# Omniwheel drawing robot for travelling courses

## Who needs it and why
- We teach robotics in schools and build our own course kit.
- Pupils program a small omniwheel robot that drives over a sheet of paper and draws with a ballpoint. They should see each line appear.
- Volume: 10 a year.

## Drawing
- Travels in any direction without turning first, at 35 mm/s or more.
- Beginners program two axes at right angles, with one step count for each.
- Smallest step 0.05 mm or finer.
- A 100 mm square closes within 2 mm.
- Pen force 0.4 to 0.8 N, also where the paper lies 0.5 mm high or low. Raised, the pen clears that paper by 2.5 mm.

## Must fit
- Hexagonal ballpoint, up to 10 g: 7.1 mm across flats, 146 mm long, with a 6.6 mm round nose.
- Our 7.4 V, 900 mAh lithium packs, 15 x 30 x 43 mm with JST RCY plugs. They are charged off the robot.
- Bench supply, 9 to 12 V, safe if reversed.
- Carrying case compartment: 150 x 150 mm, 180 mm high.
- Commands by Bluetooth from a tablet.

## Limits and duty
- At most 750 g with pack and pen.
- One hour of drawing per pack, at 5 W average.
- Dry classrooms, 10 to 35 °C, level tables.
- Survives a 10 N sideways knock on the pen's top end.
- One switch stops every drive.

## Field service
- Pack changed by hand, pen changed with one key.
- Every plug of the electronics reachable after undoing no more than four fasteners.

## Cost
- Bought parts and materials: 90 euros a robot.

## Shop and suppliers
- A general workshop with sheet-metal, welding, woodworking and machining equipment, laser cutting, filament and resin printers and an electronics bench. Outside firms do moulding, casting, springs, plating and circuit boards.

**Design reasoning**

**1. Loads on a small robot that stands on paper**

At the 750 g limit the robot weighs 7.4 N. A stiff four-wheeled body can rock on two wheels, so I size each wheel for 3.7 N. The other large load is the 10 N knock, which acts about 150 mm above the paper.

Grip matters more than motor force. Along one axis two wheels push, carrying 3.7 N between them when all four bear. With an assumed friction of 0.2 on paper they can push 0.74 N. The pen drags 0.6 x 0.2 = 0.12 N and the free rollers about 3.7 x 0.2 x 0.75/6 = 0.09 N, so there is margin.

**2. Four wheels, so that each axis has its own pair**

Three omniwheels would save a motor and always stand firmly. But of two axes at right angles, one would then need different step rates on the three motors, and beginners must manage with one count per axis. Four wheels at 90° give two opposed pairs, each of which is an axis. The price is that four wheels must be levelled at assembly.

**3. Cheap geared steppers**

Four gearmotors with encoders would take most of the 90 euros. Four 42 mm steppers, even short ones, would take most of the 750 g. The 28BYJ-48 weighs 37 g with its shaft and is geared 63.68:1.

- Force: 0.025 N m / 25.5 mm = 0.98 N a wheel, or 1.96 N a pair, which is more than the grip.
- Speed: 15 rpm on a 51 mm wheel is 40 mm/s along an axis, the slowest direction.
- Step: 160 mm / (64 x 63.68) = 0.039 mm.

It runs open loop, so nothing notices a slipping wheel.

**4. Wheels straight on the motor shafts**

A separate axle with two bearings and a coupling would add about 20 mm a wheel. The width would grow from 124 to 152 mm, too wide for the case. So each wheel overhangs on its motor's 5 mm shaft. The outer roller row stands 22 mm from the motor's face, which puts 3.7 x 22 = 81 N mm on the shaft and its plain bush.

The hub is as short as the motor screws allow: the inner rollers pass 0.8 mm from the ends of the motor screws. A set screw on the shaft's flat carries the torque.

**5. Eight rollers that close the circle**

A 21.5 mm roller covers 2 x asin(10.75/25.5) = 50° of the rim. Four in one row leave gaps, but two rows turned by 45° overlap by 5°. Each roller is a 12 mm acetal barrel on a 1.5 mm steel pin, trapped between two identical ABS carriers. The hub's 4 mm flange parts the rows, so that rollers clear the next row's carrier by 1 mm.

The rows touch the paper 49 and 59 mm from the robot's centre, so a turn on the spot runs unevenly. I accept this, because drawing needs no turning.

**6. An eight-sided tower with the pen in front**

A pen in the centre would suffer least from heading errors, but it would take the battery's place and hide the line. In front, pupils can see and change it. A square body would point a corner forward, 56 mm from the centre. Cutting the corners off brings a flat wall to 46 mm, and the pen to 57 mm. One degree of heading error still moves the pen 1.0 mm.

The walls are 2.5 mm acrylic. Corner and floor brackets hold the wall screws as studs, or nuts at the front wall, so that the walls are tightened from outside after the tower closes.

**7. Pack between the motors, board under the lid**

The motors leave a well in the middle, and the pack stands upright in it. The floor lies over the motors and closes the battery box. The main board stands on 25 mm spacers above it, with the plugs of its leads facing up.

**8. Springs, not the servo, set the pen force**

If the servo pressed the pen directly, a mount that gives 0.4 mm/N at most would turn 0.5 mm of uneven paper into at least 1.25 N. The weight of pen and collar alone, 0.15 N, is too little.

So the collar that clamps the pen floats on two 3 mm rods under two soft springs of 0.092 N/mm together. The servo pushes the rods 1.2 mm beyond touchdown, and the force is 4.8 x 0.092 + 0.15 = 0.59 N.

The collar's rod holes have 0.2 mm play over 4 mm, which could become 4 mm at the paper. A ring on a leg therefore guides the pen's nose, with 0.15 mm play a side.

**9. Lifting the pen**

Two stiffer springs lift the slide, so the servo only has to press. An SG90 lies on its side on top, and its horn bears on the push plate with about 1.7 N. At 15 mm that is at most 0.026 N m, against 0.06 N m rated. The stroke needed is 3.5 lift + 1.2 float + 0.7 give = 5.4 mm; the slide has 6 mm.

**10. The knock**

Ignoring the ring, 10 N at the pen's top loads the upper guide shelf with 10 x 73/27 = 27 N. The weakest section of the rods is the 2.3 mm clip groove under that shelf. Even if the rods took all the bending there, and pen and collar none, it would be 10 x 47.5/2 = 238 N mm a rod, or 200 MPa, below the yield of drawn steel, about 400 MPa. The printed shelf arms see about 4 MPa. Brittle acrylic round the guide screws is the doubtful place.

**11. Supply and leads**

The motors take about 0.7 A together and the stalled servo 0.65 A, so a 2 A converter feeds the 5 V rail. A diode keeps current out of the pack, and a bridge accepts the bench supply either way round. A rocker switch in the left wall cuts both sources. Motor leads rise through notches in the floor to keyed plugs. The servo lead loops over the rim, long enough for the lid to lift. An HC-06 radio plugs in under the board.

**Making ten a year**

No moulding tool pays at this number.

- **Walls, floor, lid, battery catch:** laser-cut acrylic, flat with through holes.
- **Brackets, servo plate, and the pen's guide, leg, collar and push plate:** printed PLA; the rods' sliding holes are drilled afterwards.
- **Battery box:** printed PETG, which bears the motors' warmth better.
- **Carriers:** milled ABS, all features from one side.
- **Rollers and hubs:** turned acetal and aluminium.
- **Roller pins:** sawn from stainless rod and tumbled.
- **Pen rods:** bright steel, grooved and blackened.
- **Springs and main board:** coiled music wire; FR4 with soldered sockets.
- **Bought:** motors, servo, controller, radio, pack, switch, connectors and fasteners.

**Assembly and service**

1. Fit spacers, battery box and floor brackets to the floor, then the board and two lid posts.
2. Add side and rear narrow walls, then the wide walls with their motors.
3. Add the front wall with leg and guide; plug in the leads.
4. Fit collar, springs, push plate with rods, and clips.
5. Fit lid and servo plate under two nuts.
6. Build and fit the wheels. Tighten the wide walls' nuts last, on a flat table; the play in their holes lets all four wheels bear.
7. Insert the pack from below. Clamp the pen with its ball on a 3.5 mm shim.

**Check against the brief**

- Any direction, one count per axis: met on a flat table. Where the paper lies uneven, one pair of wheels may lose its grip; to be tested. If so, one pair needs a pivoted mount.
- Speed: 40 mm/s in the slowest direction, against 35, if the motors hold 15 rpm behind their drivers' voltage drop; to be tested.
- Step: met, 0.039 mm against 0.05.
- Square closing within 2 mm: to be tested. Gear play, roller slip and the forward pen all count against it. The play must be measured and taken up in the program.
- Pen force: 0.55 to 0.64 N over the uneven paper by calculation, 0.70 N with a rigid mount, and 0.05 N more with a 10 g pen. That leaves 0.05 N for friction and the springs' tolerance; to be tested, and trimmed at the servo.
- Pen clearance: met, 3.5 mm, or 3.0 mm over high paper, against 2.5.
- Pen and pack: met, 8.2 mm over the pen's corners in an 8.4 mm bore, and 0.6 mm free round the pack.
- Bluetooth: open. The HC-06 serves only tablets that support its classic serial profile; others need a low-energy module. The buyer has yet to say which tablets are used.
- Bench supply: met in the wiring notes, 9 to 12 V in either polarity; bridge and converter aren't in the model yet.
- Case: met, 137 x 124 mm in 150 x 150, and under 160 mm high in 180.
- Mass: 600 to 670 g estimated, to be weighed.
- Running time: 6.66 Wh / 5 W = 1.3 h; to be tested with aged packs.
- Classroom climate: to be tested at 35 °C. PLA softens near 55 °C, and the floor brackets share the tower with four warm motors. The test must cover the pack too; brackets that come near 55 °C change to PETG. The robot must not stay in a hot car either.
- Knock: to be tested, fall included, for a free robot slides or tips at about 2 N. Stress in the acrylic must be worked out first.
- Stop switch: met, it cuts both sources and so all five drives.
- Service: met for the pack, which needs no tool, and the pen, which needs one key, and the 3.5 mm shim to set its height. The plugs of all leads on the board need two nuts. The radio under the board needs 2 + 2 = 4: the upper and middle nuts of the rear left wide wall, which comes off with its motor and wheel, so that the radio pulls off its foam tape and out through the gap. This is still to be tried with the motor's lead plugged in; it may need lengthening. Afterwards that wall's nuts are tightened on a flat table again.
- Cost: not costed; to be priced against 90 euros before release. Geared steppers, open-loop drive and untooled parts serve it.

design.py (build123d, millimetres) builds the pieces and their assembly, and ends with product, the parts list, where each made piece names the folder of its shop programs. Its other words: bodies: what moves as one, the first standing still; joins: how the copies of a body hold; joints: a tree, each at 0 in the pose drawn; stops: copies that meet at the end of a range; followers: pushed along until they touch; rolls: how it runs on the floor; springs: their two ends; cables: drawn only; order: each copy with the way it comes from, and how far; show: about six seconds of the product at work; along: threaded on before the wire is fixed; yearly: how many are made in a year; spec: the ratings, loads, sizes and flows of such a product; drives: what moves each axis; tools: tool points with their payload. Part 1 of 2:

FILE: design.py
"""An eight-sided acrylic tower on four omni wheels, with a servo that presses a ballpoint pen on the paper."""

from math import asin, ceil, degrees, radians, sqrt, tan

from build123d import *


UP = (Align.CENTER, Align.CENTER, Align.MIN)
DOWN = (Align.CENTER, Align.CENTER, Align.MAX)
ROOT2 = sqrt(2)

# Fasteners
M3, M4 = 3, 4
M3_CLEAR = 3.4
M3_SINK = 6.9  # takes the ISO 10642 head
NUT_AF, NUT_H = 5.5, 2.4
SUNK_HEAD, HEX_HEAD_H = 6.72, 2
SINK_DROP = (M3_SINK - SUNK_HEAD) / 2
INSERT_M3, INSERT_M3_L, INSERT_M4, INSERT_M4_L = 4, 4, 5, 8  # heat-set inserts
CLIP_GROOVE, CLIP_D, CLIP_T, CLIP_PLAY = 2.3, 6, 0.6, 0.05  # DIN 6799
LEAD_IN = 0.4

# Tower: narrow walls face along x and y, wide walls along the diagonals
SHEET = 2.5
NARROW_SIDE, WIDE_SIDE = 18.5, 48.5  # sides of the inner octagon
SEAM = 0.25  # each wall ends this far short of the corner
NARROW_IN = NARROW_SIDE / 2 + WIDE_SIDE / ROOT2
WIDE_IN = WIDE_SIDE / 2 + NARROW_SIDE / ROOT2
NARROW_OUT, WIDE_OUT = NARROW_IN + SHEET, WIDE_IN + SHEET
NARROW_WAYS, WIDE_WAYS = (0, 90, 180, 270), (45, 135, 225, 315)
FOOT_Z, WALL_H = 19, 96
RIM_Z = FOOT_Z + WALL_H
NARROW_BOLT, WIDE_BOLT = 4.7, 17.5  # bolts, from the middle of their wall
TOP_BOLT_DOWN = 6.5
TOP_BOLT_Z = RIM_Z - TOP_BOLT_DOWN
LOW_BOLT_Z, MID_BOLT_Z = 28.5, 51
SWITCH_WAY, SWITCH_Z, SWITCH_HOLE = 90, 75, (8.7, 13.6)  # cut-out for a KCD11 rocker switch in the left narrow wall

# Corner brackets
LEG, FLANGE = 2, 3
WING_T, POCKET_AF = LEG + HEX_HEAD_H, NUT_AF + 0.2  # hexagon pockets hold the wall screws' heads, so that the screws stand as studs
BRACKET_NARROW, BRACKET_WIDE, BRACKET_DEEP, BRACKET_H, BRACKET_R = 8.4, 10.6, 8, 11, 2.5
LID_BOLT_IN, STUD_HOLE = 5, 3.1  # upright holes, from the wall
FLOOR_BRACKET_DEEP, FLOOR_FLANGE, FLOOR_BOLT_IN, FLOOR_BOSS, FLOOR_BOSS_H = 10.5, 2.4, 6, 8.8, 5.5
WING_L, FOOT_W, BOLT_MARGIN = 11.5, 17.8, 5  # the floor bracket's wings on the wide walls and its foot on the narrow one

# Floor. It lies over the motors; spacers on it carry the board, and two posts on these hold the lid down
SPACER_L, POST_THREAD, BOARD_T = 25, 8, 1.6
FLOOR_TOP = RIM_Z - 2 * SPACER_L - BOARD_T
FLOOR_Z = FLOOR_TOP - SHEET
FLOOR_PLAY = 0.3
LEAD_NOTCH = 8  # one in the middle of each wide side, for the motor's lead
FLOOR_NOTCH_IN = 28.5
SUPPLY_HOLE_AT, SUPPLY_HOLE = (0, -22), 6.5  # for the battery's leads

# Half lid
LID_REAR, LID_INSET = 0.5, 0.3
LID_TOP = RIM_Z + SHEET
LID_NOTCH_AT, LID_NOTCH_W, LID_NOTCH_IN = 11.7, 6, 36.6
LID_HOLE, LID_SCREW_L = 3.6, 10
LID_SCREW_Z = TOP_BOLT_Z + 3.2  # each stands on a wall screw's head

# 28BYJ-48 geared stepper
MOTOR_D, MOTOR_L, MOTOR_OFFSET = 28, 19, 8
EAR_W, EAR_T, EAR_HOLE = 7, 0.8, 4.2
MOTOR_BOSS, MOTOR_BOSS_H = 9, 1.5
SHAFT_D, SHAFT_AF, SHAFT_L, SHAFT_FLAT = 5, 3, 10, 6
CAP_W, CAP_OUT, CAP_L, MOTOR_LEAD_IN = 14.6, 17, 16.5, 3

# Omni wheel
WHEEL_R = 25.5
AXLE_Z = WHEEL_R
MOTOR_Z = AXLE_Z + MOTOR_OFFSET
ROLLERS = 4  # in each row
ROLLER_D, ROLLER_L = 12, 21.5
ROLLER_BORE, ROLLER_PLAY = 1.6, 0.1  # the play at each end keeps the roller free; it is small, for a roller that slides endwise changes the wheel's radius
ROLLER_AT = WHEEL_R - ROLLER_D / 2
ROLLER_END_R = sqrt(WHEEL_R**2 - ROLLER_L**2 / 4) - ROLLER_AT  # the barrel follows the wheel's circle
PIN_D, PIN_L = 1.5, 25
CARRIER_T, CARRIER_R, ARM_TIP, WINDOW_PLAY, WINDOW_R = 3, 25, 24.7, 0.8, 1.1
ROW_GAP = 4
ROW_PITCH = 2 * CARRIER_T + ROW_GAP
WHEEL_BOLT_R, CARRIER_HOLES, CARRIER_HOLE, CARRIER_BORE = 9.5, 8, 3.1, 12  # eight holes, so that one carrier serves in both rows
HUB_D, HUB_FLANGE, HUB_L, HUB_BORE, SPIGOT_L = 11.96, 25, 6, 4, 4.5
RELIEF_W, RELIEF_DEEP, DOWEL_D, DOWEL_L, DOWEL_HOLE = 1, 0.2, 3, 14, 2.98
SET_SCREW_AT, SET_SCREW_L, HUB_SHAFT = 3.2, 5, 7
HUB_AT = WIDE_IN + SHAFT_L - HUB_SHAFT  # the shaft's end stops on the step in the hub's bore
FLANGE_AT = HUB_L + 2 * CARRIER_T
WHEEL_W = ROW_PITCH + 2 * CARRIER_T
WHEEL_TURN = {45: 27, 135: -10, 225: 16, 315: 3}

# SG90 servo, on its side, and its plate
PLATE_X0, PLATE_X1, PLATE_W, PLATE_T = 7.3, 47.8, 35, 3
PLATE_TOP = LID_TOP + PLATE_T
PLATE_BOLT_X, PLATE_BOLT_Y = 12.8, 8.6
PLATE_SLIDE = 1  # slots under the nuts let the plate go forward for makes of the servo that are 1 shorter
SERVO_X, SERVO_H, SERVO_L, SERVO_W = 17, 22.7, 22.8, 12
SERVO_Z = PLATE_TOP + SERVO_W / 2
SERVO_EAR_AT, SERVO_EAR_T, SERVO_EARS, SERVO_HOLES = 15.9, 2.5, 32.4, 28
SERVO_AXIS_Y, TOWER_D, TOWER_H = 5.4, 11.8, 5
SPLINE_D, SPLINE_L, SPLINE_TEETH = 4.8, 3.2, 20
SPLINE_END = SERVO_X + SERVO_H + TOWER_H + SPLINE_L
POST_T, POST_IN, POST_H, POST_PILOT = 4.3, 11.7, 12.6, 1.7
HORN_ARM, HORN_HUB, HORN_TIP, HORN_T, HORN_H, HORN_SOCKET, HORN_WEB = 15, 7, 4, 1.5, 5.4, 2.3, 1.2
HORN_TILT = 7

# Pen guide
GUIDE_T, GUIDE_W, GUIDE_Z, TENON_W, TENON_PLAY = 2.6, 33, 74.5, 25.6, 0.2
GUIDE_FRONT = NARROW_OUT + GUIDE_T
SHELF_TOPS, SHELF_T, SHELF_L, SHELF_GAP = (78, 105), 3, 11, 13.4
PEN_X = 57
LEG_T, LEG_W, LEG_BOLT_Z = 5, 18, 68
RING_Z, RING_T, RING_D, RING_BORE = 8, 5, 14, 6.9
RING_RECESS_D, RING_RECESS = 9, 2.2  # the barrel's shoulder meets the ring only with the ball 2.7 below the paper

# Pen slide. The horn presses the push plate, whose two rods run in the shelves. The collar, which clamps the pen with both screws,
# floats on these rods, and two soft springs press it on their lower clips: they, not the servo's angle, set the writing force
ROD_X, ROD_Y, ROD_D, ROD_L, ROD_HOLE, ROD_SEAT, ROD_SEAT_D = 55, 10, 3, 44, 3.2, 3, 3.1
PUSH_TRAVEL, FLOAT, FLOAT_SET = 6, 2.5, 1.2  # FLOAT_SET: how far the collar stands off its clips while the pen writes
COLLAR_TOP, PUSH_TOP = 91, 119
COLLAR_X0, COLLAR_X1, COLLAR_W, COLLAR_T, COLLAR_BORE = 49, 60.6, 27, 4, 8.4
BOSS_X, BOSS_W, BOSS_H, CLAMP_DOWN, INSERT_OUT = 66.5, 9, 11, 5.5, 3
BOSS_TOPS = (COLLAR_TOP, PUSH_TOP)
SLEEVE_W, SLEEVE_H, SPINE_T = 12.4, 8, 3.3  # the sleeves back the pen behind the clamp screws, and the spine joins them
PUSH_SKIN, PUSH_BORE, PUSH_MOUTH, PUSH_GAP = 1.8, 9, 7, 0.4  # the push plate clears pen and collar
STOP_T, STOP_W = 2.5, 4  # its two feet land on the upper shelf
ROD_TOP = PUSH_TOP - COLLAR_T + ROD_SEAT
CLIP_TOPS = (SHELF_TOPS[1] - SHELF_T, COLLAR_TOP - COLLAR_T)  # the upper clips end the rise, the lower ones carry the collar
SPRING_OD, SPRING_WIRE = 4.2, 0.25
SPRING_COILS, SPRING_FREE, SPRING_L = 9, 14.5, PUSH_TOP - COLLAR_T - SHELF_TOPS[1]  # these lift the slide
FLOAT_COILS, FLOAT_FREE, FLOAT_L = 14, 14, CLIP_TOPS[0] - CLIP_T - COLLAR_TOP  # these press the pen on the paper
WIRE_SHEAR, MOUNT_GIVE = 81500, 0.4  # MPa; mm by which servo, plate and posts give a newton, at most
PEN_WEIGHT, SLIDE_WEIGHT = 0.15, 0.06  # N, of pen with collar and of push plate with rods

# Ballpoint pen
PEN_L, PEN_LIFT, PEN_AF, PEN_BORE = 146, 3.5, 7.1, 5
POINT_L, NOSE_D, NOSE_END, REFILL_D, REFILL_L = 6, 6.6, 13.5, 3, 128
PLUG_HEAD, PLUG_STEM = 2, 7

# Battery. It stands between the motors, in a box under the floor, and comes out downward
BATTERY_T, BATTERY_W, BATTERY_H, BATTERY_PLAY = 15, 30, 43, 0.6
BOX_WALL, BOX_RIM, BOX_R, BOX_BOLT_X, LUG_W, LUG_H, BOX_NOTCH = 1.2, 1, 1.5, 13.5, 8, 5.6, 6.5
BOX_DEEP = BATTERY_H + BATTERY_PLAY
BATTERY_Z = FLOOR_Z - BOX_DEEP
CATCH_W, CATCH_REACH, CATCH_PLAY = 12, 14, 0.5
RCY_W, RCY_H, RCY_L, RCY_NOSE, RCY_GRIP = 6.8, 4.2, 16, 8, 7  # JST RCY connector
INLET_AT, INLET_L, INLET_PLAY = (-13.8, 5, 15.2), 11, 0.2  # the mouth of its socket, which lies in a sleeve on the box

# Main board. Its x points at the wheel at 315 degrees, its y at the wheel at 45.
BOARD_TURN = -45


def from_tower(x, y, turn=0):
    """A place on the board or the floor, from the tower's x and y."""
    point = Vector(x, y).rotate(Axis.Z, -BOARD_TURN)
    return point.X, point.Y, turn - BOARD_TURN


BOARD_Z, BOARD_INSET, BOARD_FRONT, BOARD_NOTCH_IN = FLOOR_TOP + SPACER_L, 1.3, 38, 32.5
BOARD_TOP = BOARD_Z + BOARD_T
BOARD_SCREWS, BOARD_HOLE = [(-10, -21), (-17, 25)], 3.2
PITCH, XH_PITCH, HEADER_PIN, PIN_HOLE = 2.54, 2.5, 0.6, 1
SOCKET_H, XH_W, XH_KEY_SIDE, XH_H, XH_FLOOR, XH_PLUG_H = 8.5, 5.75, 2.35, 7, 1.5, 7.5
MINI_AT, MINI_L, MINI_W, MINI_ROWS, MINI_PINS, MINI_SHIFT = (0.7, -21), 33, 18, 6 * PITCH, 12, 1.3  # Arduino Pro Mini
DRIVER_AT, DRIVER_ROWS, DRIVER_PINS, DIP_SOCKET_H = (-21.7, 2, 90), 3 * PITCH, 9, 4.2  # DIP-18
SERIAL_AT = (-7.1, 0.3, 90)
LINKS = {"Long link": ((0.5, -4.4, 99), 5 * PITCH), "Short link": ((4.7, -7, 86), 3 * PITCH)}  # wire links: place and span
LINK_D, LINK_H = 1.4, 3
RADIO_AT, RADIO_BEND, RADIO_L, RADIO_W = (16.5, -7.3, -90), 1.5, 36, 15.5  # flat under the board, in a right-angle socket
PAD_AT, PAD_SIZE = (-11, -8), (10, 6)  # foam tape between its middle and the board
# The sockets under the lid
MOTOR_SOCKETS = {45: from_tower(20.6, 8.3, -90), 135: from_tower(13.4, 20.5, -90), 225: from_tower(12.4, -20.5, 90), 315: from_tower(20.6, -8.3, -90)}
SUPPLY_SOCKET, BENCH_SOCKET, SERVO_HEADER = from_tower(27.8, 0, -90), from_tower(5.5, 12, -90), from_tower(19.3, 20.6, 90)
JUMPER_L, JUMPER_PIN = 14, 6


def side(way, out, along=0, z=0):
    """A frame on the side of the tower that looks toward way: its z points outward, its y up."""
    return Rot(0, 0, way) * Location(Plane((out, along, z), x_dir=(0, 1, 0), z_dir=(1, 0, 0)))


def octagon(narrow, wide):
    """Corners of the tower's outline, from the distances of its narrow and wide sides."""
    half = wide * ROOT2 - narrow
    return [(narrow, -half), (narrow, half), (half, narrow), (-half, narrow), (-narrow, half), (-narrow, -half), (-half, -narrow), (half, -narrow)]


def both(x, y):
    return [(-x, y), (x, y)]


def row(count, pitch=PITCH, y=0):
    return [((k - (count - 1) / 2) * pitch, y) for k in range(count)]


def on_board(x, y, turn=0):
    return Pos(x, y) * Rot(0, 0, turn)


def pins_at(place, points):
    return [tuple((on_board(*place) * Pos(x, y)).position)[:2] for x, y in points]


SEAM_AT = Vector(NARROW_IN, NARROW_SIDE / 2)
ALONG_WIDE, INTO_WIDE = Vector(-1, 1) / ROOT2, Vector(-1, -1) / ROOT2
# The upright holes of a corner bracket, from its seam
LID_HOLES = [Vector(-LID_BOLT_IN, NARROW_BOLT - NARROW_SIDE / 2), ALONG_WIDE * (WIDE_SIDE / 2 - WIDE_BOLT) + INTO_WIDE * LID_BOLT_IN]
LID_BOLTS = [((SEAM_AT + hole).Y, hand * (SEAM_AT + hole).X) for hand in (1, -1) for hole in LID_HOLES]
PLATE_BOLTS = [(PLATE_BOLT_X, -PLATE_BOLT_Y), (PLATE_BOLT_X, PLATE_BOLT_Y)]
BOARD_BOLTS = BOARD_SCREWS + [from_tower(x, y)[:2] for x, y in PLATE_BOLTS]
BOX_BOLTS = both(BOX_BOLT_X, 0)
# Pins that stand in the main board, in the order of their numbers
BOARD_PINS = {
    "A1": pins_at(MINI_AT, row(MINI_PINS, y=MINI_ROWS / 2)[::-1] + row(MINI_PINS, y=-MINI_ROWS / 2)),
    "U1": pins_at(DRIVER_AT, row(DRIVER_PINS, y=-DRIVER_ROWS / 2) + row(DRIVER_PINS, y=DRIVER_ROWS / 2)[::-1]),
    "J1": pins_at(SUPPLY_SOCKET, row(4, XH_PITCH)),
    **{f"J{k + 2}": pins_at(MOTOR_SOCKETS[way], row(5, XH_PITCH)) for k, way in enumerate(WIDE_WAYS)},
    "J6": pins_at(SERVO_HEADER, row(3)),
    "J7": pins_at(SERIAL_AT, row(4)),
    "J8": pins_at(RADIO_AT, row(4)),
    "J9": pins_at(BENCH_SOCKET, row(3, XH_PITCH)),
    **{f"W{k + 1}": pins_at(place, row(2, span)) for k, (place, span) in enumerate(LINKS.values())},
}


# Laser-cut pieces. A wall lies with its inner face on z = 0 and its foot on y = 0.


def wall(width, bolts, shaft=False, switch=False):
    with BuildPart() as part:
        with BuildSketch():
            Rectangle(width - 2 * SEAM, WALL_H, align=(Align.CENTER, Align.MIN))
            with Locations([(x, z - FOOT_Z) for x, z in bolts]):
                Circle(M3_CLEAR / 2, mode=Mode.SUBTRACT)
            if shaft:  # locates the boss of the 28BYJ-48
                with Locations((0, AXLE_Z - FOOT_Z)):
                    Circle(MOTOR_BOSS / 2 + 0.15, mode=Mode.SUBTRACT)
            if switch:
                with Locations((0, SWITCH_Z - FOOT_Z)):
                    RectangleRounded(*SWITCH_HOLE, 0.5, mode=Mode.SUBTRACT)
        extrude(amount=SHEET)
    return part.part


def make_wide_wall():
    return wall(WIDE_SIDE, both(WIDE_BOLT, TOP_BOLT_Z) + both(WIDE_BOLT, MID_BOLT_Z) + both(WIDE_BOLT, MOTOR_Z), shaft=True)


def make_narrow_wall():
    return wall(NARROW_SIDE, both(NARROW_BOLT, TOP_BOLT_Z) + both(NARROW_BOLT, LOW_BOLT_Z))


def make_switch_wall():
    return wall(NARROW_SIDE, both(NARROW_BOLT, TOP_BOLT_Z) + both(NARROW_BOLT, LOW_BOLT_Z), switch=True)


def make_front_wall():
    # One more hole, for the pen's leg
    return wall(NARROW_SIDE, both(NARROW_BOLT, TOP_BOLT_Z) + both(NARROW_BOLT, LOW_BOLT_Z) + [(0, LEG_BOLT_Z)])


def make_lid():
    with BuildPart() as part:
        with BuildSketch():
            Polygon(*octagon(NARROW_OUT - LID_INSET, WIDE_OUT - LID_INSET), align=None)
            with Locations((LID_REAR, 0)):
                Rectangle(2 * NARROW_OUT, 3 * NARROW_OUT, align=(Align.MAX, Align.CENTER), mode=Mode.SUBTRACT)
            with Locations([Rot(0, 0, hand * 45) * Pos(LID_NOTCH_IN, hand * LID_NOTCH_AT) for hand in (1, -1)]):
                Rectangle(2 * SHEET, LID_NOTCH_W, align=(Align.MIN, Align.CENTER), mode=Mode.SUBTRACT)
        extrude(amount=SHEET)
        with Locations(PLATE_BOLTS):
            Hole(M3_CLEAR / 2)
        with Locations(LID_BOLTS):  # these screws only locate the lid, and have no nuts
            Hole(LID_HOLE / 2)
    return part.part


def make_floor():
    with BuildPart() as part:
        with BuildSketch():
            Polygon(*octagon(NARROW_IN - FLOOR_PLAY, WIDE_IN - FLOOR_PLAY), align=None, rotation=45)
            with PolarLocations(FLOOR_NOTCH_IN + LEAD_NOTCH, 4):
                RectangleRounded(2 * LEAD_NOTCH, LEAD_NOTCH, 2, mode=Mode.SUBTRACT)
        extrude(amount=SHEET)
        with PolarLocations(NARROW_IN - FLOOR_BOLT_IN, 4, 45):
            Hole(M3_CLEAR / 2)
        with Locations(BOARD_BOLTS + [from_tower(x, y)[:2] for x, y in BOX_BOLTS]):
            Hole(M3_CLEAR / 2)
        with Locations(from_tower(*SUPPLY_HOLE_AT)[:2]):
            Hole(SUPPLY_HOLE / 2)
    return part.part


def make_battery_catch():
    """It turns on its thumb screw, and lies in a notch of the box's rim when shut."""
    with BuildPart() as part:
        with BuildSketch():
            with Locations((-CATCH_REACH / 2, 0)):
                SlotCenterToCenter(CATCH_REACH, CATCH_W)
        extrude(amount=SHEET)
        Hole(M3_CLEAR / 2)
    return part.part


# Milled, turned and sawn pieces


def make_carrier():
    """Half of a roller row. The pins lie in the half-round seats of its top face; a second half, turned over, shuts them in."""
    half = ROLLER_L / 2 + ROLLER_PLAY
    edge = ROLLER_AT - ROLLER_END_R - WINDOW_PLAY
    with BuildSketch() as window:
        with BuildLine():
            ThreePointArc((edge, -half), (ROLLER_AT - ROLLER_D / 2 - WINDOW_PLAY, 0), (edge, half))
            Polyline((edge, half), (WHEEL_R + 1, half), (WHEEL_R + 1, -half), (edge, -half))
        make_face()
        fillet(window.vertices().sort_by(Axis.X)[:2], WINDOW_R)
    with BuildPart() as seat:
        with BuildSketch(Plane.YZ):
            SlotCenterToCenter(PIN_L, PIN_D)
            split(bisect_by=Plane.XZ, keep=Keep.BOTTOM)
        revolve(axis=Axis.Y)
    with BuildPart() as part:
        with BuildSketch():
            Circle(CARRIER_R)
            Rectangle(2 * ARM_TIP, 2 * ARM_TIP, rotation=45, mode=Mode.INTERSECT)
            with PolarLocations(0, ROLLERS):
                add(window.sketch, mode=Mode.SUBTRACT)
        extrude(amount=CARRIER_T)
        Hole(CARRIER_BORE / 2)
        with PolarLocations(WHEEL_BOLT_R, CARRIER_HOLES):
            Hole(CARRIER_HOLE / 2)
        with Locations((0, 0, CARRIER_T)), PolarLocations(ROLLER_AT, ROLLERS):
            add(seat.part, mode=Mode.SUBTRACT)
    return part.part


def make_hub():
    """Its flange parts the two roller rows. The bore fits the 28BYJ-48's 5 mm shaft, and the set screw bears on one of its flats."""
    length = FLANGE_AT + ROW_GAP + SPIGOT_L
    with BuildPart() as part:
        Cylinder(HUB_D / 2, length, align=UP)
        chamfer(part.edges().filter_by(GeomType.CIRCLE), LEAD_IN)
        with Locations((0, 0, FLANGE_AT + ROW_GAP / 2)):
            Cylinder(HUB_D / 2, ROW_GAP + 2 * RELIEF_W, mode=Mode.SUBTRACT)
            Cylinder(HUB_D / 2 - RELIEF_DEEP, ROW_GAP + 2 * RELIEF_W)
            Cylinder(HUB_FLANGE / 2, ROW_GAP)
        with Locations(Rot(180, 0, 0)):
            CounterBoreHole(HUB_BORE / 2, SHAFT_D / 2, HUB_SHAFT)
        chamfer(part.faces().sort_by(Axis.Z)[0].inner_wires().edges(), LEAD_IN)
        with PolarLocations(WHEEL_BOLT_R, 4, 45):
            Hole(M3_CLEAR / 2)
        with Locations((0, -WHEEL_BOLT_R)):
            Hole(DOWEL_HOLE / 2)
        with Locations(side(90, HUB_D / 2, 0, SET_SCREW_AT)):
            Hole(M3 / 2, HUB_D / 2)
    return part.part


def make_pen_rod():
    """Origin in its upper end. The grooves take DIN 6799 clips."""
    with BuildPart() as part:
        Cylinder(ROD_D / 2, ROD_L, align=DOWN)
        chamfer(part.edges().filter_by(GeomType.CIRCLE), LEAD_IN)
        with Locations([(0, 0, top - ROD_TOP - CLIP_T / 2) for top in CLIP_TOPS]):
            Cylinder(ROD_D / 2, CLIP_T + CLIP_PLAY, mode=Mode.SUBTRACT)
            Cylinder(CLIP_GROOVE / 2, CLIP_T + CLIP_PLAY)
    return part.part


def make_roller():
    with BuildPart() as part:
        with BuildSketch(Plane.XZ):
            with BuildLine():
                ThreePointArc((ROLLER_END_R, -ROLLER_L / 2), (ROLLER_D / 2, 0), (ROLLER_END_R, ROLLER_L / 2))
                Polyline((ROLLER_END_R, ROLLER_L / 2), (ROLLER_BORE / 2, ROLLER_L / 2), (ROLLER_BORE / 2, -ROLLER_L / 2), (ROLLER_END_R, -ROLLER_L / 2))
            make_face()
        revolve(axis=Axis.Z)
    return part.part


def make_roller_pin():
    with BuildPart() as part:
        Cylinder(PIN_D / 2, PIN_L)
    return part.part


# Printed pieces


def corner_bracket(hand):
    """Origin at the top of the seam. The narrow wall lies at x = 0."""
    narrow_end, wide_end = Vector(0, -BRACKET_NARROW), ALONG_WIDE * BRACKET_WIDE
    inside = Vector(-WING_T, WING_T * (1 - ROOT2))
    bolts = [Pos(-SEAM_AT) * side(0, NARROW_IN, NARROW_BOLT, -TOP_BOLT_DOWN), Pos(-SEAM_AT) * side(45, WIDE_IN, -WIDE_BOLT, -TOP_BOLT_DOWN)]
    with BuildPart() as part:
        with BuildSketch() as flange:
            Polygon(narrow_end, (0, 0), wide_end, wide_end + INTO_WIDE * BRACKET_DEEP, narrow_end - Vector(BRACKET_DEEP, 0), align=None)
            fillet(flange.vertices().sort_by(Axis.X)[:2], BRACKET_R)
        extrude(amount=-FLANGE)
        with BuildSketch():
            Polygon(narrow_end, (0, 0), wide_end, wide_end + INTO_WIDE * WING_T, inside, narrow_end - Vector(WING_T, 0), align=None)
        extrude(amount=-BRACKET_H)
        fillet(part.edges().filter_by(Axis.Z).sort_by(Axis.Y)[-1], 0.6)
        with Locations(LID_HOLES):
            Hole(STUD_HOLE / 2, TOP_BOLT_DOWN)
        with Locations(bolts):
            Hole(M3_CLEAR / 2, LEG)
        with BuildSketch(*[Plane(bolt).offset(-LEG) for bolt in bolts]):
            RegularPolygon(POCKET_AF / 2, 6, major_radius=False, rotation=30)
        extrude(amount=-HEX_HEAD_H, mode=Mode.SUBTRACT)
        if hand < 0:
            mirror(about=Plane.XZ, mode=Mode.REPLACE)
    return part.part


def make_left_bracket():
    return corner_bracket(1)


def make_right_bracket():
    return corner_bracket(-1)


def make_floor_bracket():
    """Origin at the top, in the middle of the narrow wall's inner face. It carries the floor and ties three walls."""
    seam = Vector(0, NARROW_SIDE / 2)
    end = seam + ALONG_WIDE * WING_L
    tip = end + INTO_WIDE * WING_T
    root = seam + Vector(-LEG, LEG - WING_T * ROOT2)
    foot_top, foot = LOW_BOLT_Z - FLOOR_Z + BOLT_MARGIN, LOW_BOLT_Z - FLOOR_Z - BOLT_MARGIN
    heel = Vector(-FLOOR_BRACKET_DEEP, FLOOR_BOSS / 2)
    flipped = lambda *points: [(p.X, -p.Y) for p in points]
    low, mid = ([Pos(-NARROW_IN, 0, -FLOOR_Z) * side(hand * way, out, -hand * along, z) for hand in (1, -1)] for way, out, along, z in ((0, NARROW_IN, NARROW_BOLT, LOW_BOLT_Z), (45, WIDE_IN, WIDE_BOLT, MID_BOLT_Z)))
    with BuildPart() as part:
        with BuildSketch():
            Polygon(seam, end, tip, heel, *flipped(heel, tip, end, seam), align=None)
        extrude(amount=-FLOOR_FLANGE)
        with BuildSketch():
            Polygon(seam, end, tip, root, *flipped(root, tip, end, seam), align=None)
        extrude(amount=MID_BOLT_Z - FLOOR_Z - BOLT_MARGIN)
        with BuildSketch(Plane.XZ):
            Polygon((0, 0), (-LEG, 0), (-LEG, foot_top + HEX_HEAD_H), (-WING_T, foot_top), (-WING_T, foot), (0, foot), align=None)
        extrude(amount=FOOT_W / 2, both=True)
        with BuildSketch(Plane.XZ):  # rib
            Polygon((-LEG, 0), (-WING_T, 0), (-WING_T, foot_top), (-LEG, foot_top), align=None)
        extrude(amount=LEG / 2, both=True)
        with Locations((-FLOOR_BOLT_IN, 0)):
            Cylinder(FLOOR_BOSS / 2, FLOOR_BOSS_H, align=DOWN)
            Hole(INSERT_M3 / 2)
        with Locations(low + mid):
            Hole(M3_CLEAR / 2, LEG)
        with BuildSketch(*[Plane(bolt).offset(-LEG) for bolt in low + mid]):
            RegularPolygon(POCKET_AF / 2, 6, major_radius=False, rotation=30)
        extrude(amount=-HEX_HEAD_H, mode=Mode.SUBTRACT)
    return part.part


def make_battery_box():
    """Origin under the middle of the floor, which is its lid."""
    room = BATTERY_T + 2 * BATTERY_PLAY, BATTERY_W + 2 * BATTERY_PLAY
    wall_x, lug_x = room[0] / 2 + BOX_WALL, BOX_BOLT_X + LUG_W / 2
    inlet_x, inlet_y, inlet_z = INLET_AT[0], INLET_AT[1], INLET_AT[2] - FLOOR_Z
    sleeve_x, sleeve_h = inlet_x - RCY_W / 2 - INLET_PLAY - BOX_WALL, RCY_H / 2 + INLET_PLAY + BOX_WALL
    with BuildPart() as part:
        with BuildSketch():
            RectangleRounded(room[0] + 2 * BOX_WALL, room[1] + 2 * BOX_WALL, BOX_R + BOX_WALL)
        extrude(amount=-BOX_DEEP - BOX_RIM)
        with BuildSketch(Plane.XZ):  # two lugs under the floor, and one for the catch
            Rectangle(2 * lug_x, LUG_H, align=(Align.CENTER, Align.MAX))
            Polygon((wall_x, -BOX_DEEP), (lug_x, -BOX_DEEP), (lug_x, LUG_H - BOX_DEEP), (wall_x, LUG_H - BOX_DEEP + lug_x - wall_x), align=None)
        extrude(amount=LUG_W / 2, both=True)
        with BuildSketch(Plane.XZ.offset(-inlet_y)):  # sleeve for the socket
            with Locations((0, inlet_z)):
                Polygon((-wall_x, sleeve_h - sleeve_x - wall_x), (sleeve_x, sleeve_h), (sleeve_x, -sleeve_h), (0, -sleeve_h), (0, sleeve_h), align=None)
            with Locations((inlet_x, inlet_z)):
                Rectangle(RCY_W + 2 * INLET_PLAY, RCY_H + INLET_PLAY, mode=Mode.SUBTRACT)
        extrude(amount=INLET_L)
        with BuildSketch():
            RectangleRounded(*room, BOX_R)
        extrude(amount=-FLOOR_Z, mode=Mode.SUBTRACT)
        with Locations((wall_x, 0, -BOX_DEEP)):  # notch for the catch
            Box(LUG_W, CATCH_W + CATCH_PLAY, BOX_RIM, align=DOWN, mode=Mode.SUBTRACT)
        with Locations((0, room[1] / 2, BOX_NOTCH - BOX_DEEP - BOX_RIM)):  # notch for the battery's leads
            Box(BOX_NOTCH, BOX_NOTCH, BOX_NOTCH, align=DOWN, mode=Mode.SUBTRACT)
        with Locations(*BOX_BOLTS, (BOX_BOLT_X, 0, -BOX_DEEP)):
            Hole(INSERT_M3 / 2, LUG_H + 1)
    return part.part


def make_servo_plate():
    """The posts take the ears of an SG90, with holes 28 mm apart. The notch takes the guide's tenon."""
    with BuildPart() as part:
        with BuildSketch():
            with Locations((PLATE_X0, 0)):
                Rectangle(PLATE_X1 - PLATE_X0, PLATE_W, align=(Align.MIN, Align.CENTER))
            with Locations((NARROW_OUT - TENON_PLAY - PLATE_SLIDE, 0)):
                Rectangle(GUIDE_T + PLATE_SLIDE, TENON_W + 2 * TENON_PLAY, align=(Align.MIN, Align.CENTER), mode=Mode.SUBTRACT)
            with Locations([(x - PLATE_SLIDE / 2, y) for x, y in PLATE_BOLTS]):
                SlotCenterToCenter(PLATE_SLIDE, M3_CLEAR, mode=Mode.SUBTRACT)
        extrude(amount=PLATE_T)
        with BuildSketch(Plane.XY.offset(PLATE_T)):
            with Locations((SERVO_X + SERVO_EAR_AT - POST_T / 2, 0)), GridLocations(0, PLATE_W / 2 + POST_IN, 1, 2):
                Rectangle(POST_T, PLATE_W / 2 - POST_IN)
        extrude(amount=POST_H)
        with Locations([side(0, SERVO_X + SERVO_EAR_AT, hand * SERVO_HOLES / 2, SERVO_Z - LID_TOP) for hand in (1, -1)]):
            Hole(POST_PILOT / 2, POST_T)
    return part.part


def make_pen_guide():
    """Its back lies on z = 0, and y is the height over the paper. The rods run in its two forked shelves."""
    with BuildPart() as part:
        with BuildSketch():
            with Locations((0, GUIDE_Z)):
                Rectangle(GUIDE_W, LID_TOP - TENON_PLAY - GUIDE_Z, align=(Align.CENTER, Align.MIN))
                Rectangle(TENON_W, PLATE_TOP - GUIDE_Z, align=(Align.CENTER, Align.MIN))
        extrude(amount=GUIDE_T)
        for top in SHELF_TOPS:
            with BuildSketch(Plane.XZ.offset(-top)):
                with Locations((0, GUIDE_T)):
                    Rectangle(COLLAR_W, SHELF_L, align=(Align.CENTER, Align.MIN))
                    Rectangle(SHELF_GAP, SHELF_L, align=(Align.CENTER, Align.MIN), mode=Mode.SUBTRACT)
                with Locations(both(ROD_Y, ROD_X - NARROW_OUT)):
                    Circle(ROD_HOLE / 2, mode=Mode.SUBTRACT)
            extrude(amount=SHELF_T)
        with Locations((0, 0, GUIDE_T)), Locations(both(NARROW_BOLT, TOP_BOLT_Z)):
            CounterSinkHole(M3_CLEAR / 2, M3_SINK / 2, counter_sink_angle=90)
    return part.part


def make_pen_leg():
    """Its back lies on z = 0, and y is the height over the paper. The ring guides the pen's nose."""
    reach = PEN_X - NARROW_OUT
    with BuildPart() as part:
        with Locations((0, RING_Z)):
            Box(LEG_W, GUIDE_Z - TENON_PLAY - RING_Z, LEG_T, align=(Align.CENTER, Align.MIN, Align.MIN))
        with BuildSketch(Plane.XZ.offset(-RING_Z - RING_T)):
            Polygon((-LEG_W / 2, LEG_T), (LEG_W / 2, LEG_T), (RING_D / 2, reach), (-RING_D / 2, reach), align=None)
            with Locations((0, reach)):
                Circle(RING_D / 2)
        extrude(amount=RING_T)
        with Locations(Pos(0, RING_Z + RING_T, reach) * Rot(-90, 0, 0)):
            CounterBoreHole(RING_BORE / 2, RING_RECESS_D / 2, RING_RECESS, RING_T)
        with Locations((0, 0, LEG_T)), Locations(*both(NARROW_BOLT, LOW_BOLT_Z), (0, LEG_BOLT_Z)):
            CounterSinkHole(M3_CLEAR / 2, M3_SINK / 2, counter_sink_angle=90)
    return part.part


def make_pen_collar():
    """Origin on the pen's axis, at the paper's height. One spine joins the two clamps."""
    rear = (Align.MIN, Align.CENTER, Align.MAX)
    back, deep, sleeve_top = COLLAR_X0 - PEN_X, COLLAR_X1 - COLLAR_X0, PUSH_TOP - PUSH_SKIN - FLOAT
    with BuildPart() as part:
        with Locations((back, 0, COLLAR_TOP)):
            Box(deep, COLLAR_W, COLLAR_T, align=rear)
            Box(deep, SLEEVE_W, SLEEVE_H, align=rear)
        with Locations((back, 0, sleeve_top)):
            Box(deep, SLEEVE_W, sleeve_top - PUSH_TOP + BOSS_H, align=rear)
            Box(SPINE_T, SLEEVE_W, sleeve_top - COLLAR_TOP, align=rear)
        with Locations([(COLLAR_X1 - PEN_X, 0, top) for top in BOSS_TOPS]):
            Box(BOSS_X - COLLAR_X1, BOSS_W, BOSS_H, align=rear)
        with Locations((0, 0, PUSH_TOP)):
            Hole(COLLAR_BORE / 2)
        with Locations([(0, 0, top) for top in (COLLAR_TOP, sleeve_top)]):
            Cone(COLLAR_BORE / 2, COLLAR_BORE / 2 + LEAD_IN, LEAD_IN, align=DOWN, mode=Mode.SUBTRACT)
        with Locations((ROD_X - PEN_X, 0, COLLAR_TOP)), GridLocations(0, 2 * ROD_Y, 1, 2):
            Hole(ROD_HOLE / 2)
        with Locations([side(0, BOSS_X - PEN_X, 0, top - CLAMP_DOWN) for top in BOSS_TOPS]):
            Hole(INSERT_M4 / 2, BOSS_X - PEN_X)
    return part.part


def make_push_plate():
    """Origin on the pen's axis, in the top face. The collar's upper sleeve rises into the groove of its underside."""
    rear = (Align.MIN, Align.CENTER, Align.MAX)
    back, deep, groove = COLLAR_X0 - PEN_X, COLLAR_X1 - COLLAR_X0 - PUSH_GAP, SLEEVE_W + 2 * PUSH_GAP
    with BuildPart() as part:
        with Locations((back, 0)):
            Box(deep, COLLAR_W, COLLAR_T, align=rear)
            Box(STOP_T, groove + 2 * STOP_W, COLLAR_T + SPRING_L - PUSH_TRAVEL, align=rear)
        with Locations((back, 0, -PUSH_SKIN)):
            Box(deep, groove, SPRING_L, align=rear, mode=Mode.SUBTRACT)
        Hole(PUSH_BORE / 2)
        Box(deep, PUSH_MOUTH, PUSH_SKIN, align=rear, mode=Mode.SUBTRACT)
        with Locations(Pos(ROD_X - PEN_X, 0, -COLLAR_T) * Rot(180, 0, 0)), GridLocations(0, 2 * ROD_Y, 1, 2):
            Hole(ROD_SEAT_D / 2, ROD_SEAT)
    return part.part


def coil(length):
    with BuildPart() as part:
        Cylinder(SPRING_OD / 2, length, align=UP)
        Hole(SPRING_OD / 2 - SPRING_WIRE)
    return part.part


def make_pen_spring():
    return coil(SPRING_L)


def make_float_spring():
    return coil(FLOAT_L)


def make_main_board():
    with BuildPart() as part:
        with BuildSketch():
            Polygon(*octagon(NARROW_IN - BOARD_INSET, WIDE_IN - BOARD_INSET), align=None, rotation=45)
            with PolarLocations(BOARD_NOTCH_IN + LEAD_NOTCH, 4):
                RectangleRounded(2 * LEAD_NOTCH, LEAD_NOTCH, 1.5, mode=Mode.SUBTRACT)
            with Locations(Rot(0, 0, 45) * Pos(BOARD_FRONT, 0)):  # a way for the leads of battery and switch
                Rectangle(NARROW_SIDE, WIDE_SIDE, align=(Align.MIN, Align.CENTER), mode=Mode.SUBTRACT)
            with Locations(*BOARD_BOLTS):
                Circle(BOARD_HOLE / 2, mode=Mode.SUBTRACT)
            with Locations([pin for pins in BOARD_PINS.values() for pin in pins]):
                Circle(PIN_HOLE / 2, mode=Mode.SUBTRACT)
        extrude(amount=BOARD_T)
    return part.part


# Bought units


def make_stepper():
    """28BYJ-48. Origin on the output shaft, in the mounting face."""
    with BuildPart() as part:
        with Locations((0, MOTOR_OFFSET)):
            Cylinder(MOTOR_D / 2, MOTOR_L, align=DOWN)
        fillet(part.edges().group_by(Axis.Z)[0], 1)
        with BuildSketch(), Locations((0, MOTOR_OFFSET)):
            SlotCenterToCenter(2 * WIDE_BOLT, EAR_W)
            with GridLocations(2 * WIDE_BOLT, 0, 2, 1):
                Circle(EAR_HOLE / 2, mode=Mode.SUBTRACT)
        extrude(amount=-EAR_T)
        with Locations((0, MOTOR_OFFSET, -EAR_T)):  # cap over the terminals
            Box(CAP_W, CAP_OUT, CAP_L, align=(Align.CENTER, Align.MIN, Align.MAX))
        Cylinder(MOTOR_BOSS / 2, MOTOR_BOSS_H, align=UP)
        Hole(SHAFT_D / 2 + 0.03, 7)
    return part.part


def make_stepper_shaft():
    with BuildPart() as part:
        with Locations((0, 0, -7)):
            Cylinder(SHAFT_D / 2, SHAFT_L + 7, align=UP)
        chamfer(part.edges().group_by(Axis.Z)[-1], 0.3)
        with Locations((0, 0, SHAFT_L)), GridLocations(0, SHAFT_AF + SHAFT_D, 1, 2):
            Box(SHAFT_D, SHAFT_D, SHAFT_FLAT, align=DOWN, mode=Mode.SUBTRACT)
    return part.part


def make_servo():
    """SG90. Origin in the middle of its bottom; the output points along z."""
    with BuildPart() as part:
        Box(SERVO_L, SERVO_W, SERVO_H, align=UP)
        fillet(part.edges().filter_by(Axis.Z), 0.8)
        with BuildSketch(Plane.XY.offset(SERVO_EAR_AT)):
            RectangleRounded(SERVO_EARS, SERVO_W, 0.8)
            with GridLocations(SERVO_HOLES, 0, 2, 1):
                Circle(1.15, mode=Mode.SUBTRACT)
            with GridLocations(SERVO_EARS, 0, 2, 1):
                Rectangle(3, 1.1, mode=Mode.SUBTRACT)
        extrude(amount=SERVO_EAR_T)
        with BuildSketch(Plane.XY.offset(SERVO_H)):  # the covers of the last two gears
            with Locations((SERVO_AXIS_Y, 0)):
                Circle(TOWER_D / 2)
            with Locations((-1, 0)):
                Circle(2.8)
        extrude(amount=TOWER_H)
        for seam in (4.3, SERVO_EAR_AT - 1):  # where the three parts of the case meet
            with BuildSketch(Plane.XY.offset(seam)):
                Rectangle(SERVO_L + 1, SERVO_W + 1)
                RectangleRounded(SERVO_L - 0.3, SERVO_W - 0.3, 0.7, mode=Mode.SUBTRACT)
            extrude(amount=0.25, mode=Mode.SUBTRACT)
        with Locations((SERVO_AXIS_Y, 0, SERVO_H + TOWER_H)):
            Hole(SPLINE_D / 2 + 0.03, TOWER_H)
    return part.part


def spline_points():
    return [Vector(SPLINE_D / 2 - 0.25 * (k % 2), 0).rotate(Axis.Z, k * 180 / SPLINE_TEETH) for k in range(2 * SPLINE_TEETH)]


def make_servo_shaft():
    """Origin in the end of the spline."""
    with BuildPart() as part:
        with BuildSketch():
            Polygon(*spline_points(), align=None)
        extrude(amount=-HORN_SOCKET)
        with Locations((0, 0, -HORN_SOCKET)):
            Cylinder(SPLINE_D / 2, SPLINE_L + TOWER_H - HORN_SOCKET, align=DOWN)
        Hole(0.75, 5.5)
    return part.part


def make_horn():
    """Origin on the floor of its socket."""
    face = HORN_H - HORN_SOCKET
    with BuildPart() as part:
        with BuildSketch(Plane.XY.offset(face)):
            with GridLocations(2 * HORN_ARM, 0, 2, 1):
                Circle(HORN_TIP / 2)
            Polygon((HORN_ARM, HORN_TIP / 2), (0, HORN_HUB / 2 - 0.3), (-HORN_ARM, HORN_TIP / 2), (-HORN_ARM, -HORN_TIP / 2), (0, 0.3 - HORN_HUB / 2), (HORN_ARM, -HORN_TIP / 2), align=None)
            with GridLocations(2 * (HORN_ARM - 5), 0, 2, 1), GridLocations(2, 0, 6, 1):
                Circle(0.5, mode=Mode.SUBTRACT)
        extrude(amount=-HORN_T)
        with Locations((0, 0, face)):
            Cylinder(HORN_HUB / 2, HORN_H, align=DOWN)
            CounterBoreHole(1.1, 2.3, face - HORN_WEB)
        with BuildSketch():
            Polygon(*spline_points(), align=None)
        extrude(amount=-HORN_SOCKET, mode=Mode.SUBTRACT)
    return part.part


def make_pen_barrel():
    """All three parts of the pen have their origin at its ball."""
    with BuildPart() as part:
        with BuildSketch(Plane.XY.offset(NOSE_END)):
            RegularPolygon(PEN_AF / 2, 6, major_radius=False, rotation=30)
        extrude(amount=PEN_L - PLUG_HEAD - NOSE_END)
        with Locations((0, 0, POINT_L)):
            Cylinder(NOSE_D / 2, NOSE_END - POINT_L, align=UP)
        chamfer(part.edges().group_by(Axis.Z)[0], 0.6)
        with Locations((0, 0, PEN_L - PLUG_HEAD)):
            CounterBoreHole(REFILL_D / 2, PEN_BORE / 2, PEN_L - PLUG_HEAD - NOSE_END)
    return part.part


def make_pen_refill():
    with BuildPart() as part:
        with BuildSketch(Plane.XZ):
            Polygon((0, 0), (0.3, 0), (1.1, 2.5), (1.1, 3.5), (2.5, POINT_L), (REFILL_D / 2, POINT_L), (REFILL_D / 2, REFILL_L), (0.8, REFILL_L), (0.8, NOSE_END), (0, NOSE_END), align=None)
        revolve(axis=Axis.Z)
    return part.part


def make_pen_plug():
    with BuildPart() as part:
        with Locations((0, 0, PEN_L)):
            Cylinder(4, PLUG_HEAD, align=DOWN)
        fillet(part.edges().group_by(Axis.Z)[-1], 1.6)
        with Locations((0, 0, PEN_L - PLUG_HEAD)):
            Cylinder(PEN_BORE / 2, PLUG_STEM, align=DOWN)
    return part.part


def socket_strip(points, length, width, height):
    """A socket on the board: a block with a hole over each solder pin."""
    with BuildPart() as part:
        Box(length, width, height, align=UP)
        with Locations(points):
            Cylinder(HEADER_PIN / 2, 3, align=DOWN)
        with Locations((0, 0, height)), Locations(points):
            Hole(HEADER_PIN / 2, height - 1)
    return part.part


def make_socket_strip(count):
    return socket_strip(row(count), count * PITCH, PITCH, SOCKET_H)


DIP_PINS = row(DRIVER_PINS, y=-DRIVER_ROWS / 2) + row(DRIVER_PINS, y=DRIVER_ROWS / 2)


def make_dip_socket():
    return socket_strip(DIP_PINS, DRIVER_PINS * PITCH, 10, DIP_SOCKET_H)


def make_driver_chip():
    """DIP-18. Origin on its socket."""
    with BuildPart() as part:
        with Locations((0, 0, 0.4)):
            Box(DRIVER_PINS * PITCH, 6.4, 3.3, align=UP)
        chamfer(part.edges().group_by(Axis.Z)[-1], 0.3)
        with Locations((-DRIVER_PINS * PITCH / 2, 0, 3.7)):
            Hole(1, 0.8)
        with Locations(DIP_PINS):
            Box(1.4, 1.4, 2.2, align=UP)
            Cylinder(HEADER_PIN / 2, 3, align=DOWN)
    return part.part


def make_controller():
    """Arduino Pro Mini on its pin strips. Origin on the sockets, in the middle of the pins."""
    pins = row(MINI_PINS, y=-MINI_ROWS / 2) + row(MINI_PINS, y=MINI_ROWS / 2)
    top = PITCH + BOARD_T
    with BuildPart() as part:
        with GridLocations(0, MINI_ROWS, 1, 2):
            Box(MINI_PINS * PITCH, PITCH, PITCH, align=UP)
        with Locations((MINI_SHIFT, 0, PITCH)):
            Box(MINI_L, MINI_W, BOARD_T, align=UP)
        with Locations(pins):
            Cylinder(HEADER_PIN / 2, 6, align=DOWN)
        with Locations((0, 0, top)):
            with Locations(pins):
                Cone(0.8, 0.3, 0.8, align=UP)
            with Locations((-0.3, 0)):  # ATmega328P and its legs
                Box(7, 7, 1.2, rotation=(0, 0, 45), align=UP)
                with PolarLocations(4, 4, 45), GridLocations(0, 0.8, 1, 8):
                    Box(1.1, 0.35, 0.6, align=UP)
            with Locations((-10.5, 0)):  # reset button
                Box(3.6, 6, 1.6, align=UP)
                Box(1.5, 3, 2.4, align=UP)
            with Locations((10, -3.6), (10, 3.6)):  # capacitors
                Box(3.4, 1.8, 1.6, align=UP)
            with Locations((10.5, 0)):  # regulator
                Box(2.9, 1.6, 1.1, align=UP)
            with Locations((6.5, -3), (6.5, 3), (-6.5, -4.6), (-6.5, 4.6), (-13.8, 3.5), (-13.8, -3.5)):
                Box(0.8, 1.6, 0.6, align=UP)
        with Locations([(MINI_SHIFT + (MINI_L - PITCH) / 2, y) for y, _ in row(6)]):
            Hole(PIN_HOLE / 2)
    return part.part


def make_radio_socket():
    """A right-angle socket strip. Origin on the board, in the middle of its solder pins; it opens toward y."""
    with BuildPart() as part:
        with Locations((0, RADIO_BEND)):
            Box(4 * PITCH, SOCKET_H, PITCH, align=(Align.CENTER, Align.MIN, Align.MIN))
        with Locations((0, 0, PITCH / 2)), Locations(row(4)):
            Cylinder(HEADER_PIN / 2, PITCH / 2 + 3, align=DOWN)
            Box(HEADER_PIN + 0.1, 2 * RADIO_BEND, HEADER_PIN, align=(Align.CENTER, Align.MIN, Align.CENTER))
        with Locations(Pos(0, RADIO_BEND + SOCKET_H, PITCH / 2) * Rot(-90, 0, 0)), Locations(row(4)):
            Hole(HEADER_PIN / 2, SOCKET_H - 2)
    return part.part


def make_radio():
    """HC-06 on its carrier, whose right-angle pins lie along the board. Origin on the main board, at the socket's mouth."""
    ahead = (Align.CENTER, Align.MIN, Align.MIN)
    with BuildPart() as part:
        Box(4 * PITCH, 2 * PITCH, PITCH, align=ahead)
        with Locations(Pos(0, 0, PITCH / 2) * Rot(-90, 0, 0)), Locations(row(4)):
            Cylinder(HEADER_PIN / 2, 6, align=DOWN)
        with Locations((0, PITCH, PITCH)):
            Box(RADIO_W, RADIO_L, 1.2, align=ahead)
        with Locations((0, PITCH + 8.5, PITCH + 1.2)):
            Box(13, 27, 1.6, align=ahead)
    return part.part


def make_radio_pad():
    with BuildPart() as part:
        Box(*PAD_SIZE, PITCH, align=UP)
    return part.part


def make_xh_socket(count):
    """JST XH header. With circuit 1 at -x, the two slots that key the plug are in the wall at +y."""
    span = (count - 1) * XH_PITCH
    with BuildPart() as part:
        with Locations((0, XH_KEY_SIDE - XH_W / 2)):
            Box(span + 4.9, XH_W, XH_H, align=UP)
            with Locations((0, 0, XH_FLOOR)):
                Box(span + 3.3, XH_W - 1.6, XH_H, align=UP, mode=Mode.SUBTRACT)
                with Locations(both(span / 2, XH_W / 2)):
                    Box(1.2, 2, XH_H, align=UP, mode=Mode.SUBTRACT)
        with Locations((0, 0, -3)), Locations(row(count, XH_PITCH)):
            Cylinder(HEADER_PIN / 2, XH_H + 2, align=UP)
    return part.part


def make_xh_plug(count):
    span = (count - 1) * XH_PITCH
    with BuildPart() as part:
        with Locations((0, XH_KEY_SIDE - XH_W / 2)):
            Box(span + 3.3, XH_W - 1.6, XH_PLUG_H, align=UP)
            with Locations(both(span / 2, XH_W / 2 - 0.8)):
                Box(1, 1.2, XH_PLUG_H, align=UP)
            with Locations((0, 0, XH_PLUG_H)):
                Box(span + 4.8, XH_W - 1.6, 0.8, align=DOWN)
        with Locations(row(count, XH_PITCH)):
            Hole(HEADER_PIN / 2, XH_H - XH_FLOOR)
    return part.part


def rcy_nose():
    """The section of a JST RCY plug's nose. Two bevels key it."""
    with BuildSketch() as nose:
        Rectangle(RCY_W - 1.6, RCY_H - 1.6)
        chamfer(nose.vertices().group_by(Axis.Y)[-1], 0.7)
    return nose.sketch


def make_battery_socket():
    """Origin in its mouth."""
    with BuildPart() as part:
        Box(RCY_W, RCY_H, RCY_L, align=DOWN)
        extrude(rcy_nose(), amount=-RCY_NOSE, mode=Mode.SUBTRACT)
        with Locations((0, 0, -RCY_NOSE)), Locations(row(2, XH_PITCH)):
            Cylinder(HEADER_PIN / 2, RCY_NOSE - 2, align=UP)
    return part.part


def make_battery_plug():
    with BuildPart() as part:
        Box(RCY_W, RCY_H, RCY_GRIP, align=UP)
        extrude(rcy_nose(), amount=-RCY_NOSE)
        with Locations((0, 0, -RCY_NOSE)), Locations(row(2, XH_PITCH)):
            Hole(HEADER_PIN / 2, RCY_NOSE - 1)
    return part.part


SWITCH_DEEP, SWITCH_TABS = 15, [(0, -3.5), (0, 3.5)]

def make_switch():
    """KCD11 rocker switch. Origin on the panel's face; two sprung arms snap behind the panel."""
    wide, high = SWITCH_HOLE[0] - 0.3, SWITCH_HOLE[1] / 2
    with BuildPart() as part:
        with BuildSketch():
            RectangleRounded(10, 15, 0.8)
        extrude(amount=1.5)
        Box(wide, 2 * high - 3.2, SWITCH_DEEP - 5.5, align=DOWN)
        with BuildSketch(Plane.YZ):
            Polygon((-5, 1.5), (5, 1.5), (5, 4.5), (0, 2.6), (-5, 2), align=None)
        extrude(amount=3.2, both=True)
        with BuildSketch(Plane.YZ):
            Polygon((high, 0), (high - 0.7, 0), (high - 0.7, -6), (high - 0.2, -6), (high + 0.4, -SHEET), (high, -SHEET), align=None)
            mirror(about=Plane.YZ)
        extrude(amount=2, both=True)
        with Locations(SWITCH_TABS):
            Box(2.8, 0.5, SWITCH_DEEP, align=DOWN)
    return part.part


def make_wire_link(span):
    """Its bare ends are cut flush with the board's back."""
    with BuildPart() as part:
        with BuildLine(Plane.XZ):
            FilletPolyline((-span / 2, 0), (-span / 2, LINK_H), (span / 2, LINK_H), (span / 2, 0), radius=LINK_H - 0.5)
        with BuildSketch(), Locations((-span / 2, 0)):
            Circle(LINK_D / 2)
        sweep()
        with Locations(row(2, span)):
            Cylinder(HEADER_PIN / 2, BOARD_T, align=DOWN)
    return part.part


def make_pin_header(count):
    with BuildPart() as part:
        Box(count * PITCH, PITCH, PITCH, align=UP)
        with Locations((0, 0, -3)), Locations(row(count)):
            Cylinder(HEADER_PIN / 2, 11.5, align=UP)
    return part.part


def make_servo_plug():
    with BuildPart() as part:
        Box(3 * PITCH, PITCH, JUMPER_L, align=UP)
        chamfer(part.edges().filter_by(Axis.Z).group_by(Axis.Y)[0], 0.5)
        with Locations(row(3)):
            Hole(HEADER_PIN / 2, 7)
    return part.part


def make_jumper_plug():
    """Origin where the wire goes in."""
    with BuildPart() as part:
        Box(PITCH, PITCH, JUMPER_L, align=UP)
        Cylinder(HEADER_PIN / 2, JUMPER_L + JUMPER_PIN, align=UP)
    return part.part


def make_battery():
    with BuildPart() as part:
        Box(BATTERY_T, BATTERY_W, BATTERY_H, align=UP)
        fillet(part.edges().filter_by(Axis.Z), 2)
    return part.part


def make_lid_post():
    with BuildPart() as part:
        with BuildSketch():
            RegularPolygon(NUT_AF / 2, 6, major_radius=False)
        extrude(amount=SPACER_L)
        with Locations((0, 0, SPACER_L / 2)):
            Cylinder(M3 / 2, SPACER_L + 2 * POST_THREAD)
        chamfer(part.edges().group_by(Axis.Z)[0] + part.edges().group_by(Axis.Z)[-1], 0.36)
    return part.part


def make_board_spacer():
    with BuildPart() as part:
        with BuildSketch():
            RegularPolygon(NUT_AF / 2, 6, major_radius=False)
        extrude(amount=SPACER_L)
        Hole(M3 / 2)
    return part.part


# Standard parts


def screw(d, length, head, drive):
    """head: its outline from the rim of the bearing face up; drive: (size, depth) of its socket, a cross if the size is negative."""
    top = head[-1][1]
    with BuildPart() as part:
        with BuildSketch(Plane.XZ):
            with BuildLine():
                Polyline(head[-1], (0, top), (0, -length), (0.38 * d, -length), (d / 2, 0.12 * d - length), (d / 2, head[0][1]), *head[:2])
                if len(head) > 2:
                    ThreePointArc(*head[1:])
            make_face()
        revolve(axis=Axis.Z)
        with BuildSketch(Plane.XY.offset(top)):
            if drive[0] > 0:
                RegularPolygon(drive[0] / 2, 6, major_radius=False)
            else:
                with PolarLocations(0, 2, angular_range=180):
                    Rectangle(-drive[0], -drive[0] / 4)
        extrude(amount=-drive[1], mode=Mode.SUBTRACT)
    return part.part


def make_button_screw(length):
    return screw(M3, length, [(2.85, 0), (2.85, 0.25), (2.2, 1.1), (1.2, 1.65)], (2, 1.1))


def make_pan_screw(length):
    return screw(M3, length, [(2.8, 0), (2.8, 1), (2.45, 1.85), (1.6, 2.4)], (-3, 1.5))


def make_clamp_screw():
    return screw(M4, 10, [(3.5, 0), (3.5, 3.4), (3.33, 3.83), (2.9, 4)], (3, 2.2))


def make_thumb_screw():
    with BuildPart() as part:
        Cylinder(6, 2.5, align=UP)
        with PolarLocations(6, 30):
            Box(0.5, 0.5, 2.5, rotation=(0, 0, 45), align=UP, mode=Mode.SUBTRACT)
        Cylinder(M3 / 2, 8, align=DOWN)
        chamfer(part.edges().group_by(Axis.Z)[0], 0.36)
    return part.part


def make_lid_screw():
    with BuildPart() as part:
        Cylinder(M3 / 2, LID_SCREW_L, align=DOWN)
        chamfer(part.edges().filter_by(GeomType.CIRCLE), 0.36)
    return part.part


def make_dowel():
    with BuildPart() as part:
        Cylinder(DOWEL_D / 2, DOWEL_L, align=UP)
        chamfer(part.edges().filter_by(GeomType.CIRCLE), 0.3)
    return part.part


def make_clip():
    with BuildPart() as part:
        with BuildSketch():
            Circle(CLIP_D / 2)
            Circle(CLIP_GROOVE / 2, mode=Mode.SUBTRACT)
            Rectangle(CLIP_D, 1.94, align=(Align.MIN, Align.CENTER), mode=Mode.SUBTRACT)
        extrude(amount=CLIP_T)
    return part.part


def make_hexagon_screw(length):
    with BuildPart() as part:
        Cylinder(M3 / 2, length, align=DOWN)
        chamfer(part.edges().group_by(Axis.Z)[0], 0.36)
        with BuildSketch():
            RegularPolygon(NUT_AF / 2, 6, major_radius=False)
        extrude(amount=HEX_HEAD_H)
    return part.part


def make_sunk_screw(length):
    with BuildPart() as part:
        Cylinder(M3 / 2, length, align=DOWN)
        chamfer(part.edges().group_by(Axis.Z)[0], 0.3)
        Cone(M3 / 2, SUNK_HEAD / 2, (SUNK_HEAD - M3) / 2, align=DOWN)
        with BuildSketch():
            RegularPolygon(1, 6, major_radius=False)
        extrude(amount=-1.1, mode=Mode.SUBTRACT)
    return part.part


def make_tapping_screw(d, length):
    with BuildPart() as part:
        with BuildSketch(Plane.XZ):
            Polygon((0, -length), (0.2, -length), (d / 2, 0.8 * d - length), (d / 2, 0), (0.95 * d, 0), (0.95 * d, 0.45 * d), (0.65 * d, 0.83 * d), (0, 0.83 * d), align=None)
        revolve(axis=Axis.Z)
        with Locations((0, 0, 0.83 * d)), PolarLocations(0, 2, angular_range=180):
            Box(d, d / 4, d / 2, align=DOWN, mode=Mode.SUBTRACT)
    return part.part


def make_set_screw():
    with BuildPart() as part:
        Cylinder(M3 / 2, SET_SCREW_L, align=DOWN)
        chamfer(part.edges().group_by(Axis.Z)[0], 0.36)
        with BuildSketch():
            RegularPolygon(0.75, 6, major_radius=False)
        extrude(amount=-1.6, mode=Mode.SUBTRACT)
    return part.part


def make_nut():
    with BuildPart() as part:
        with BuildSketch(Plane.XZ):
            Polygon((M3 / 2, 0), (NUT_AF / 2 - 0.05, 0), (3.3, 0.45), (3.3, NUT_H - 0.45), (NUT_AF / 2 - 0.05, NUT_H), (M3 / 2, NUT_H), align=None)
        revolve(axis=Axis.Z)
        with BuildSketch():
            RegularPolygon(NUT_AF / 2, 6, major_radius=False)
        extrude(amount=NUT_H, mode=Mode.INTERSECT)
    return part.part


def make_insert(d, length, proud=0):
    """proud: how far it stands out, with its knurl in sight."""
    with BuildPart() as part:
        Cylinder((d + 1) / 2, length, align=DOWN)
        Hole(d / 2)
        if proud:
            with PolarLocations((d + 1) / 2, 18):
                Box(0.3, 0.3, proud - 0.8, rotation=(0, 0, 45), align=DOWN, mode=Mode.SUBTRACT)
    return part.part
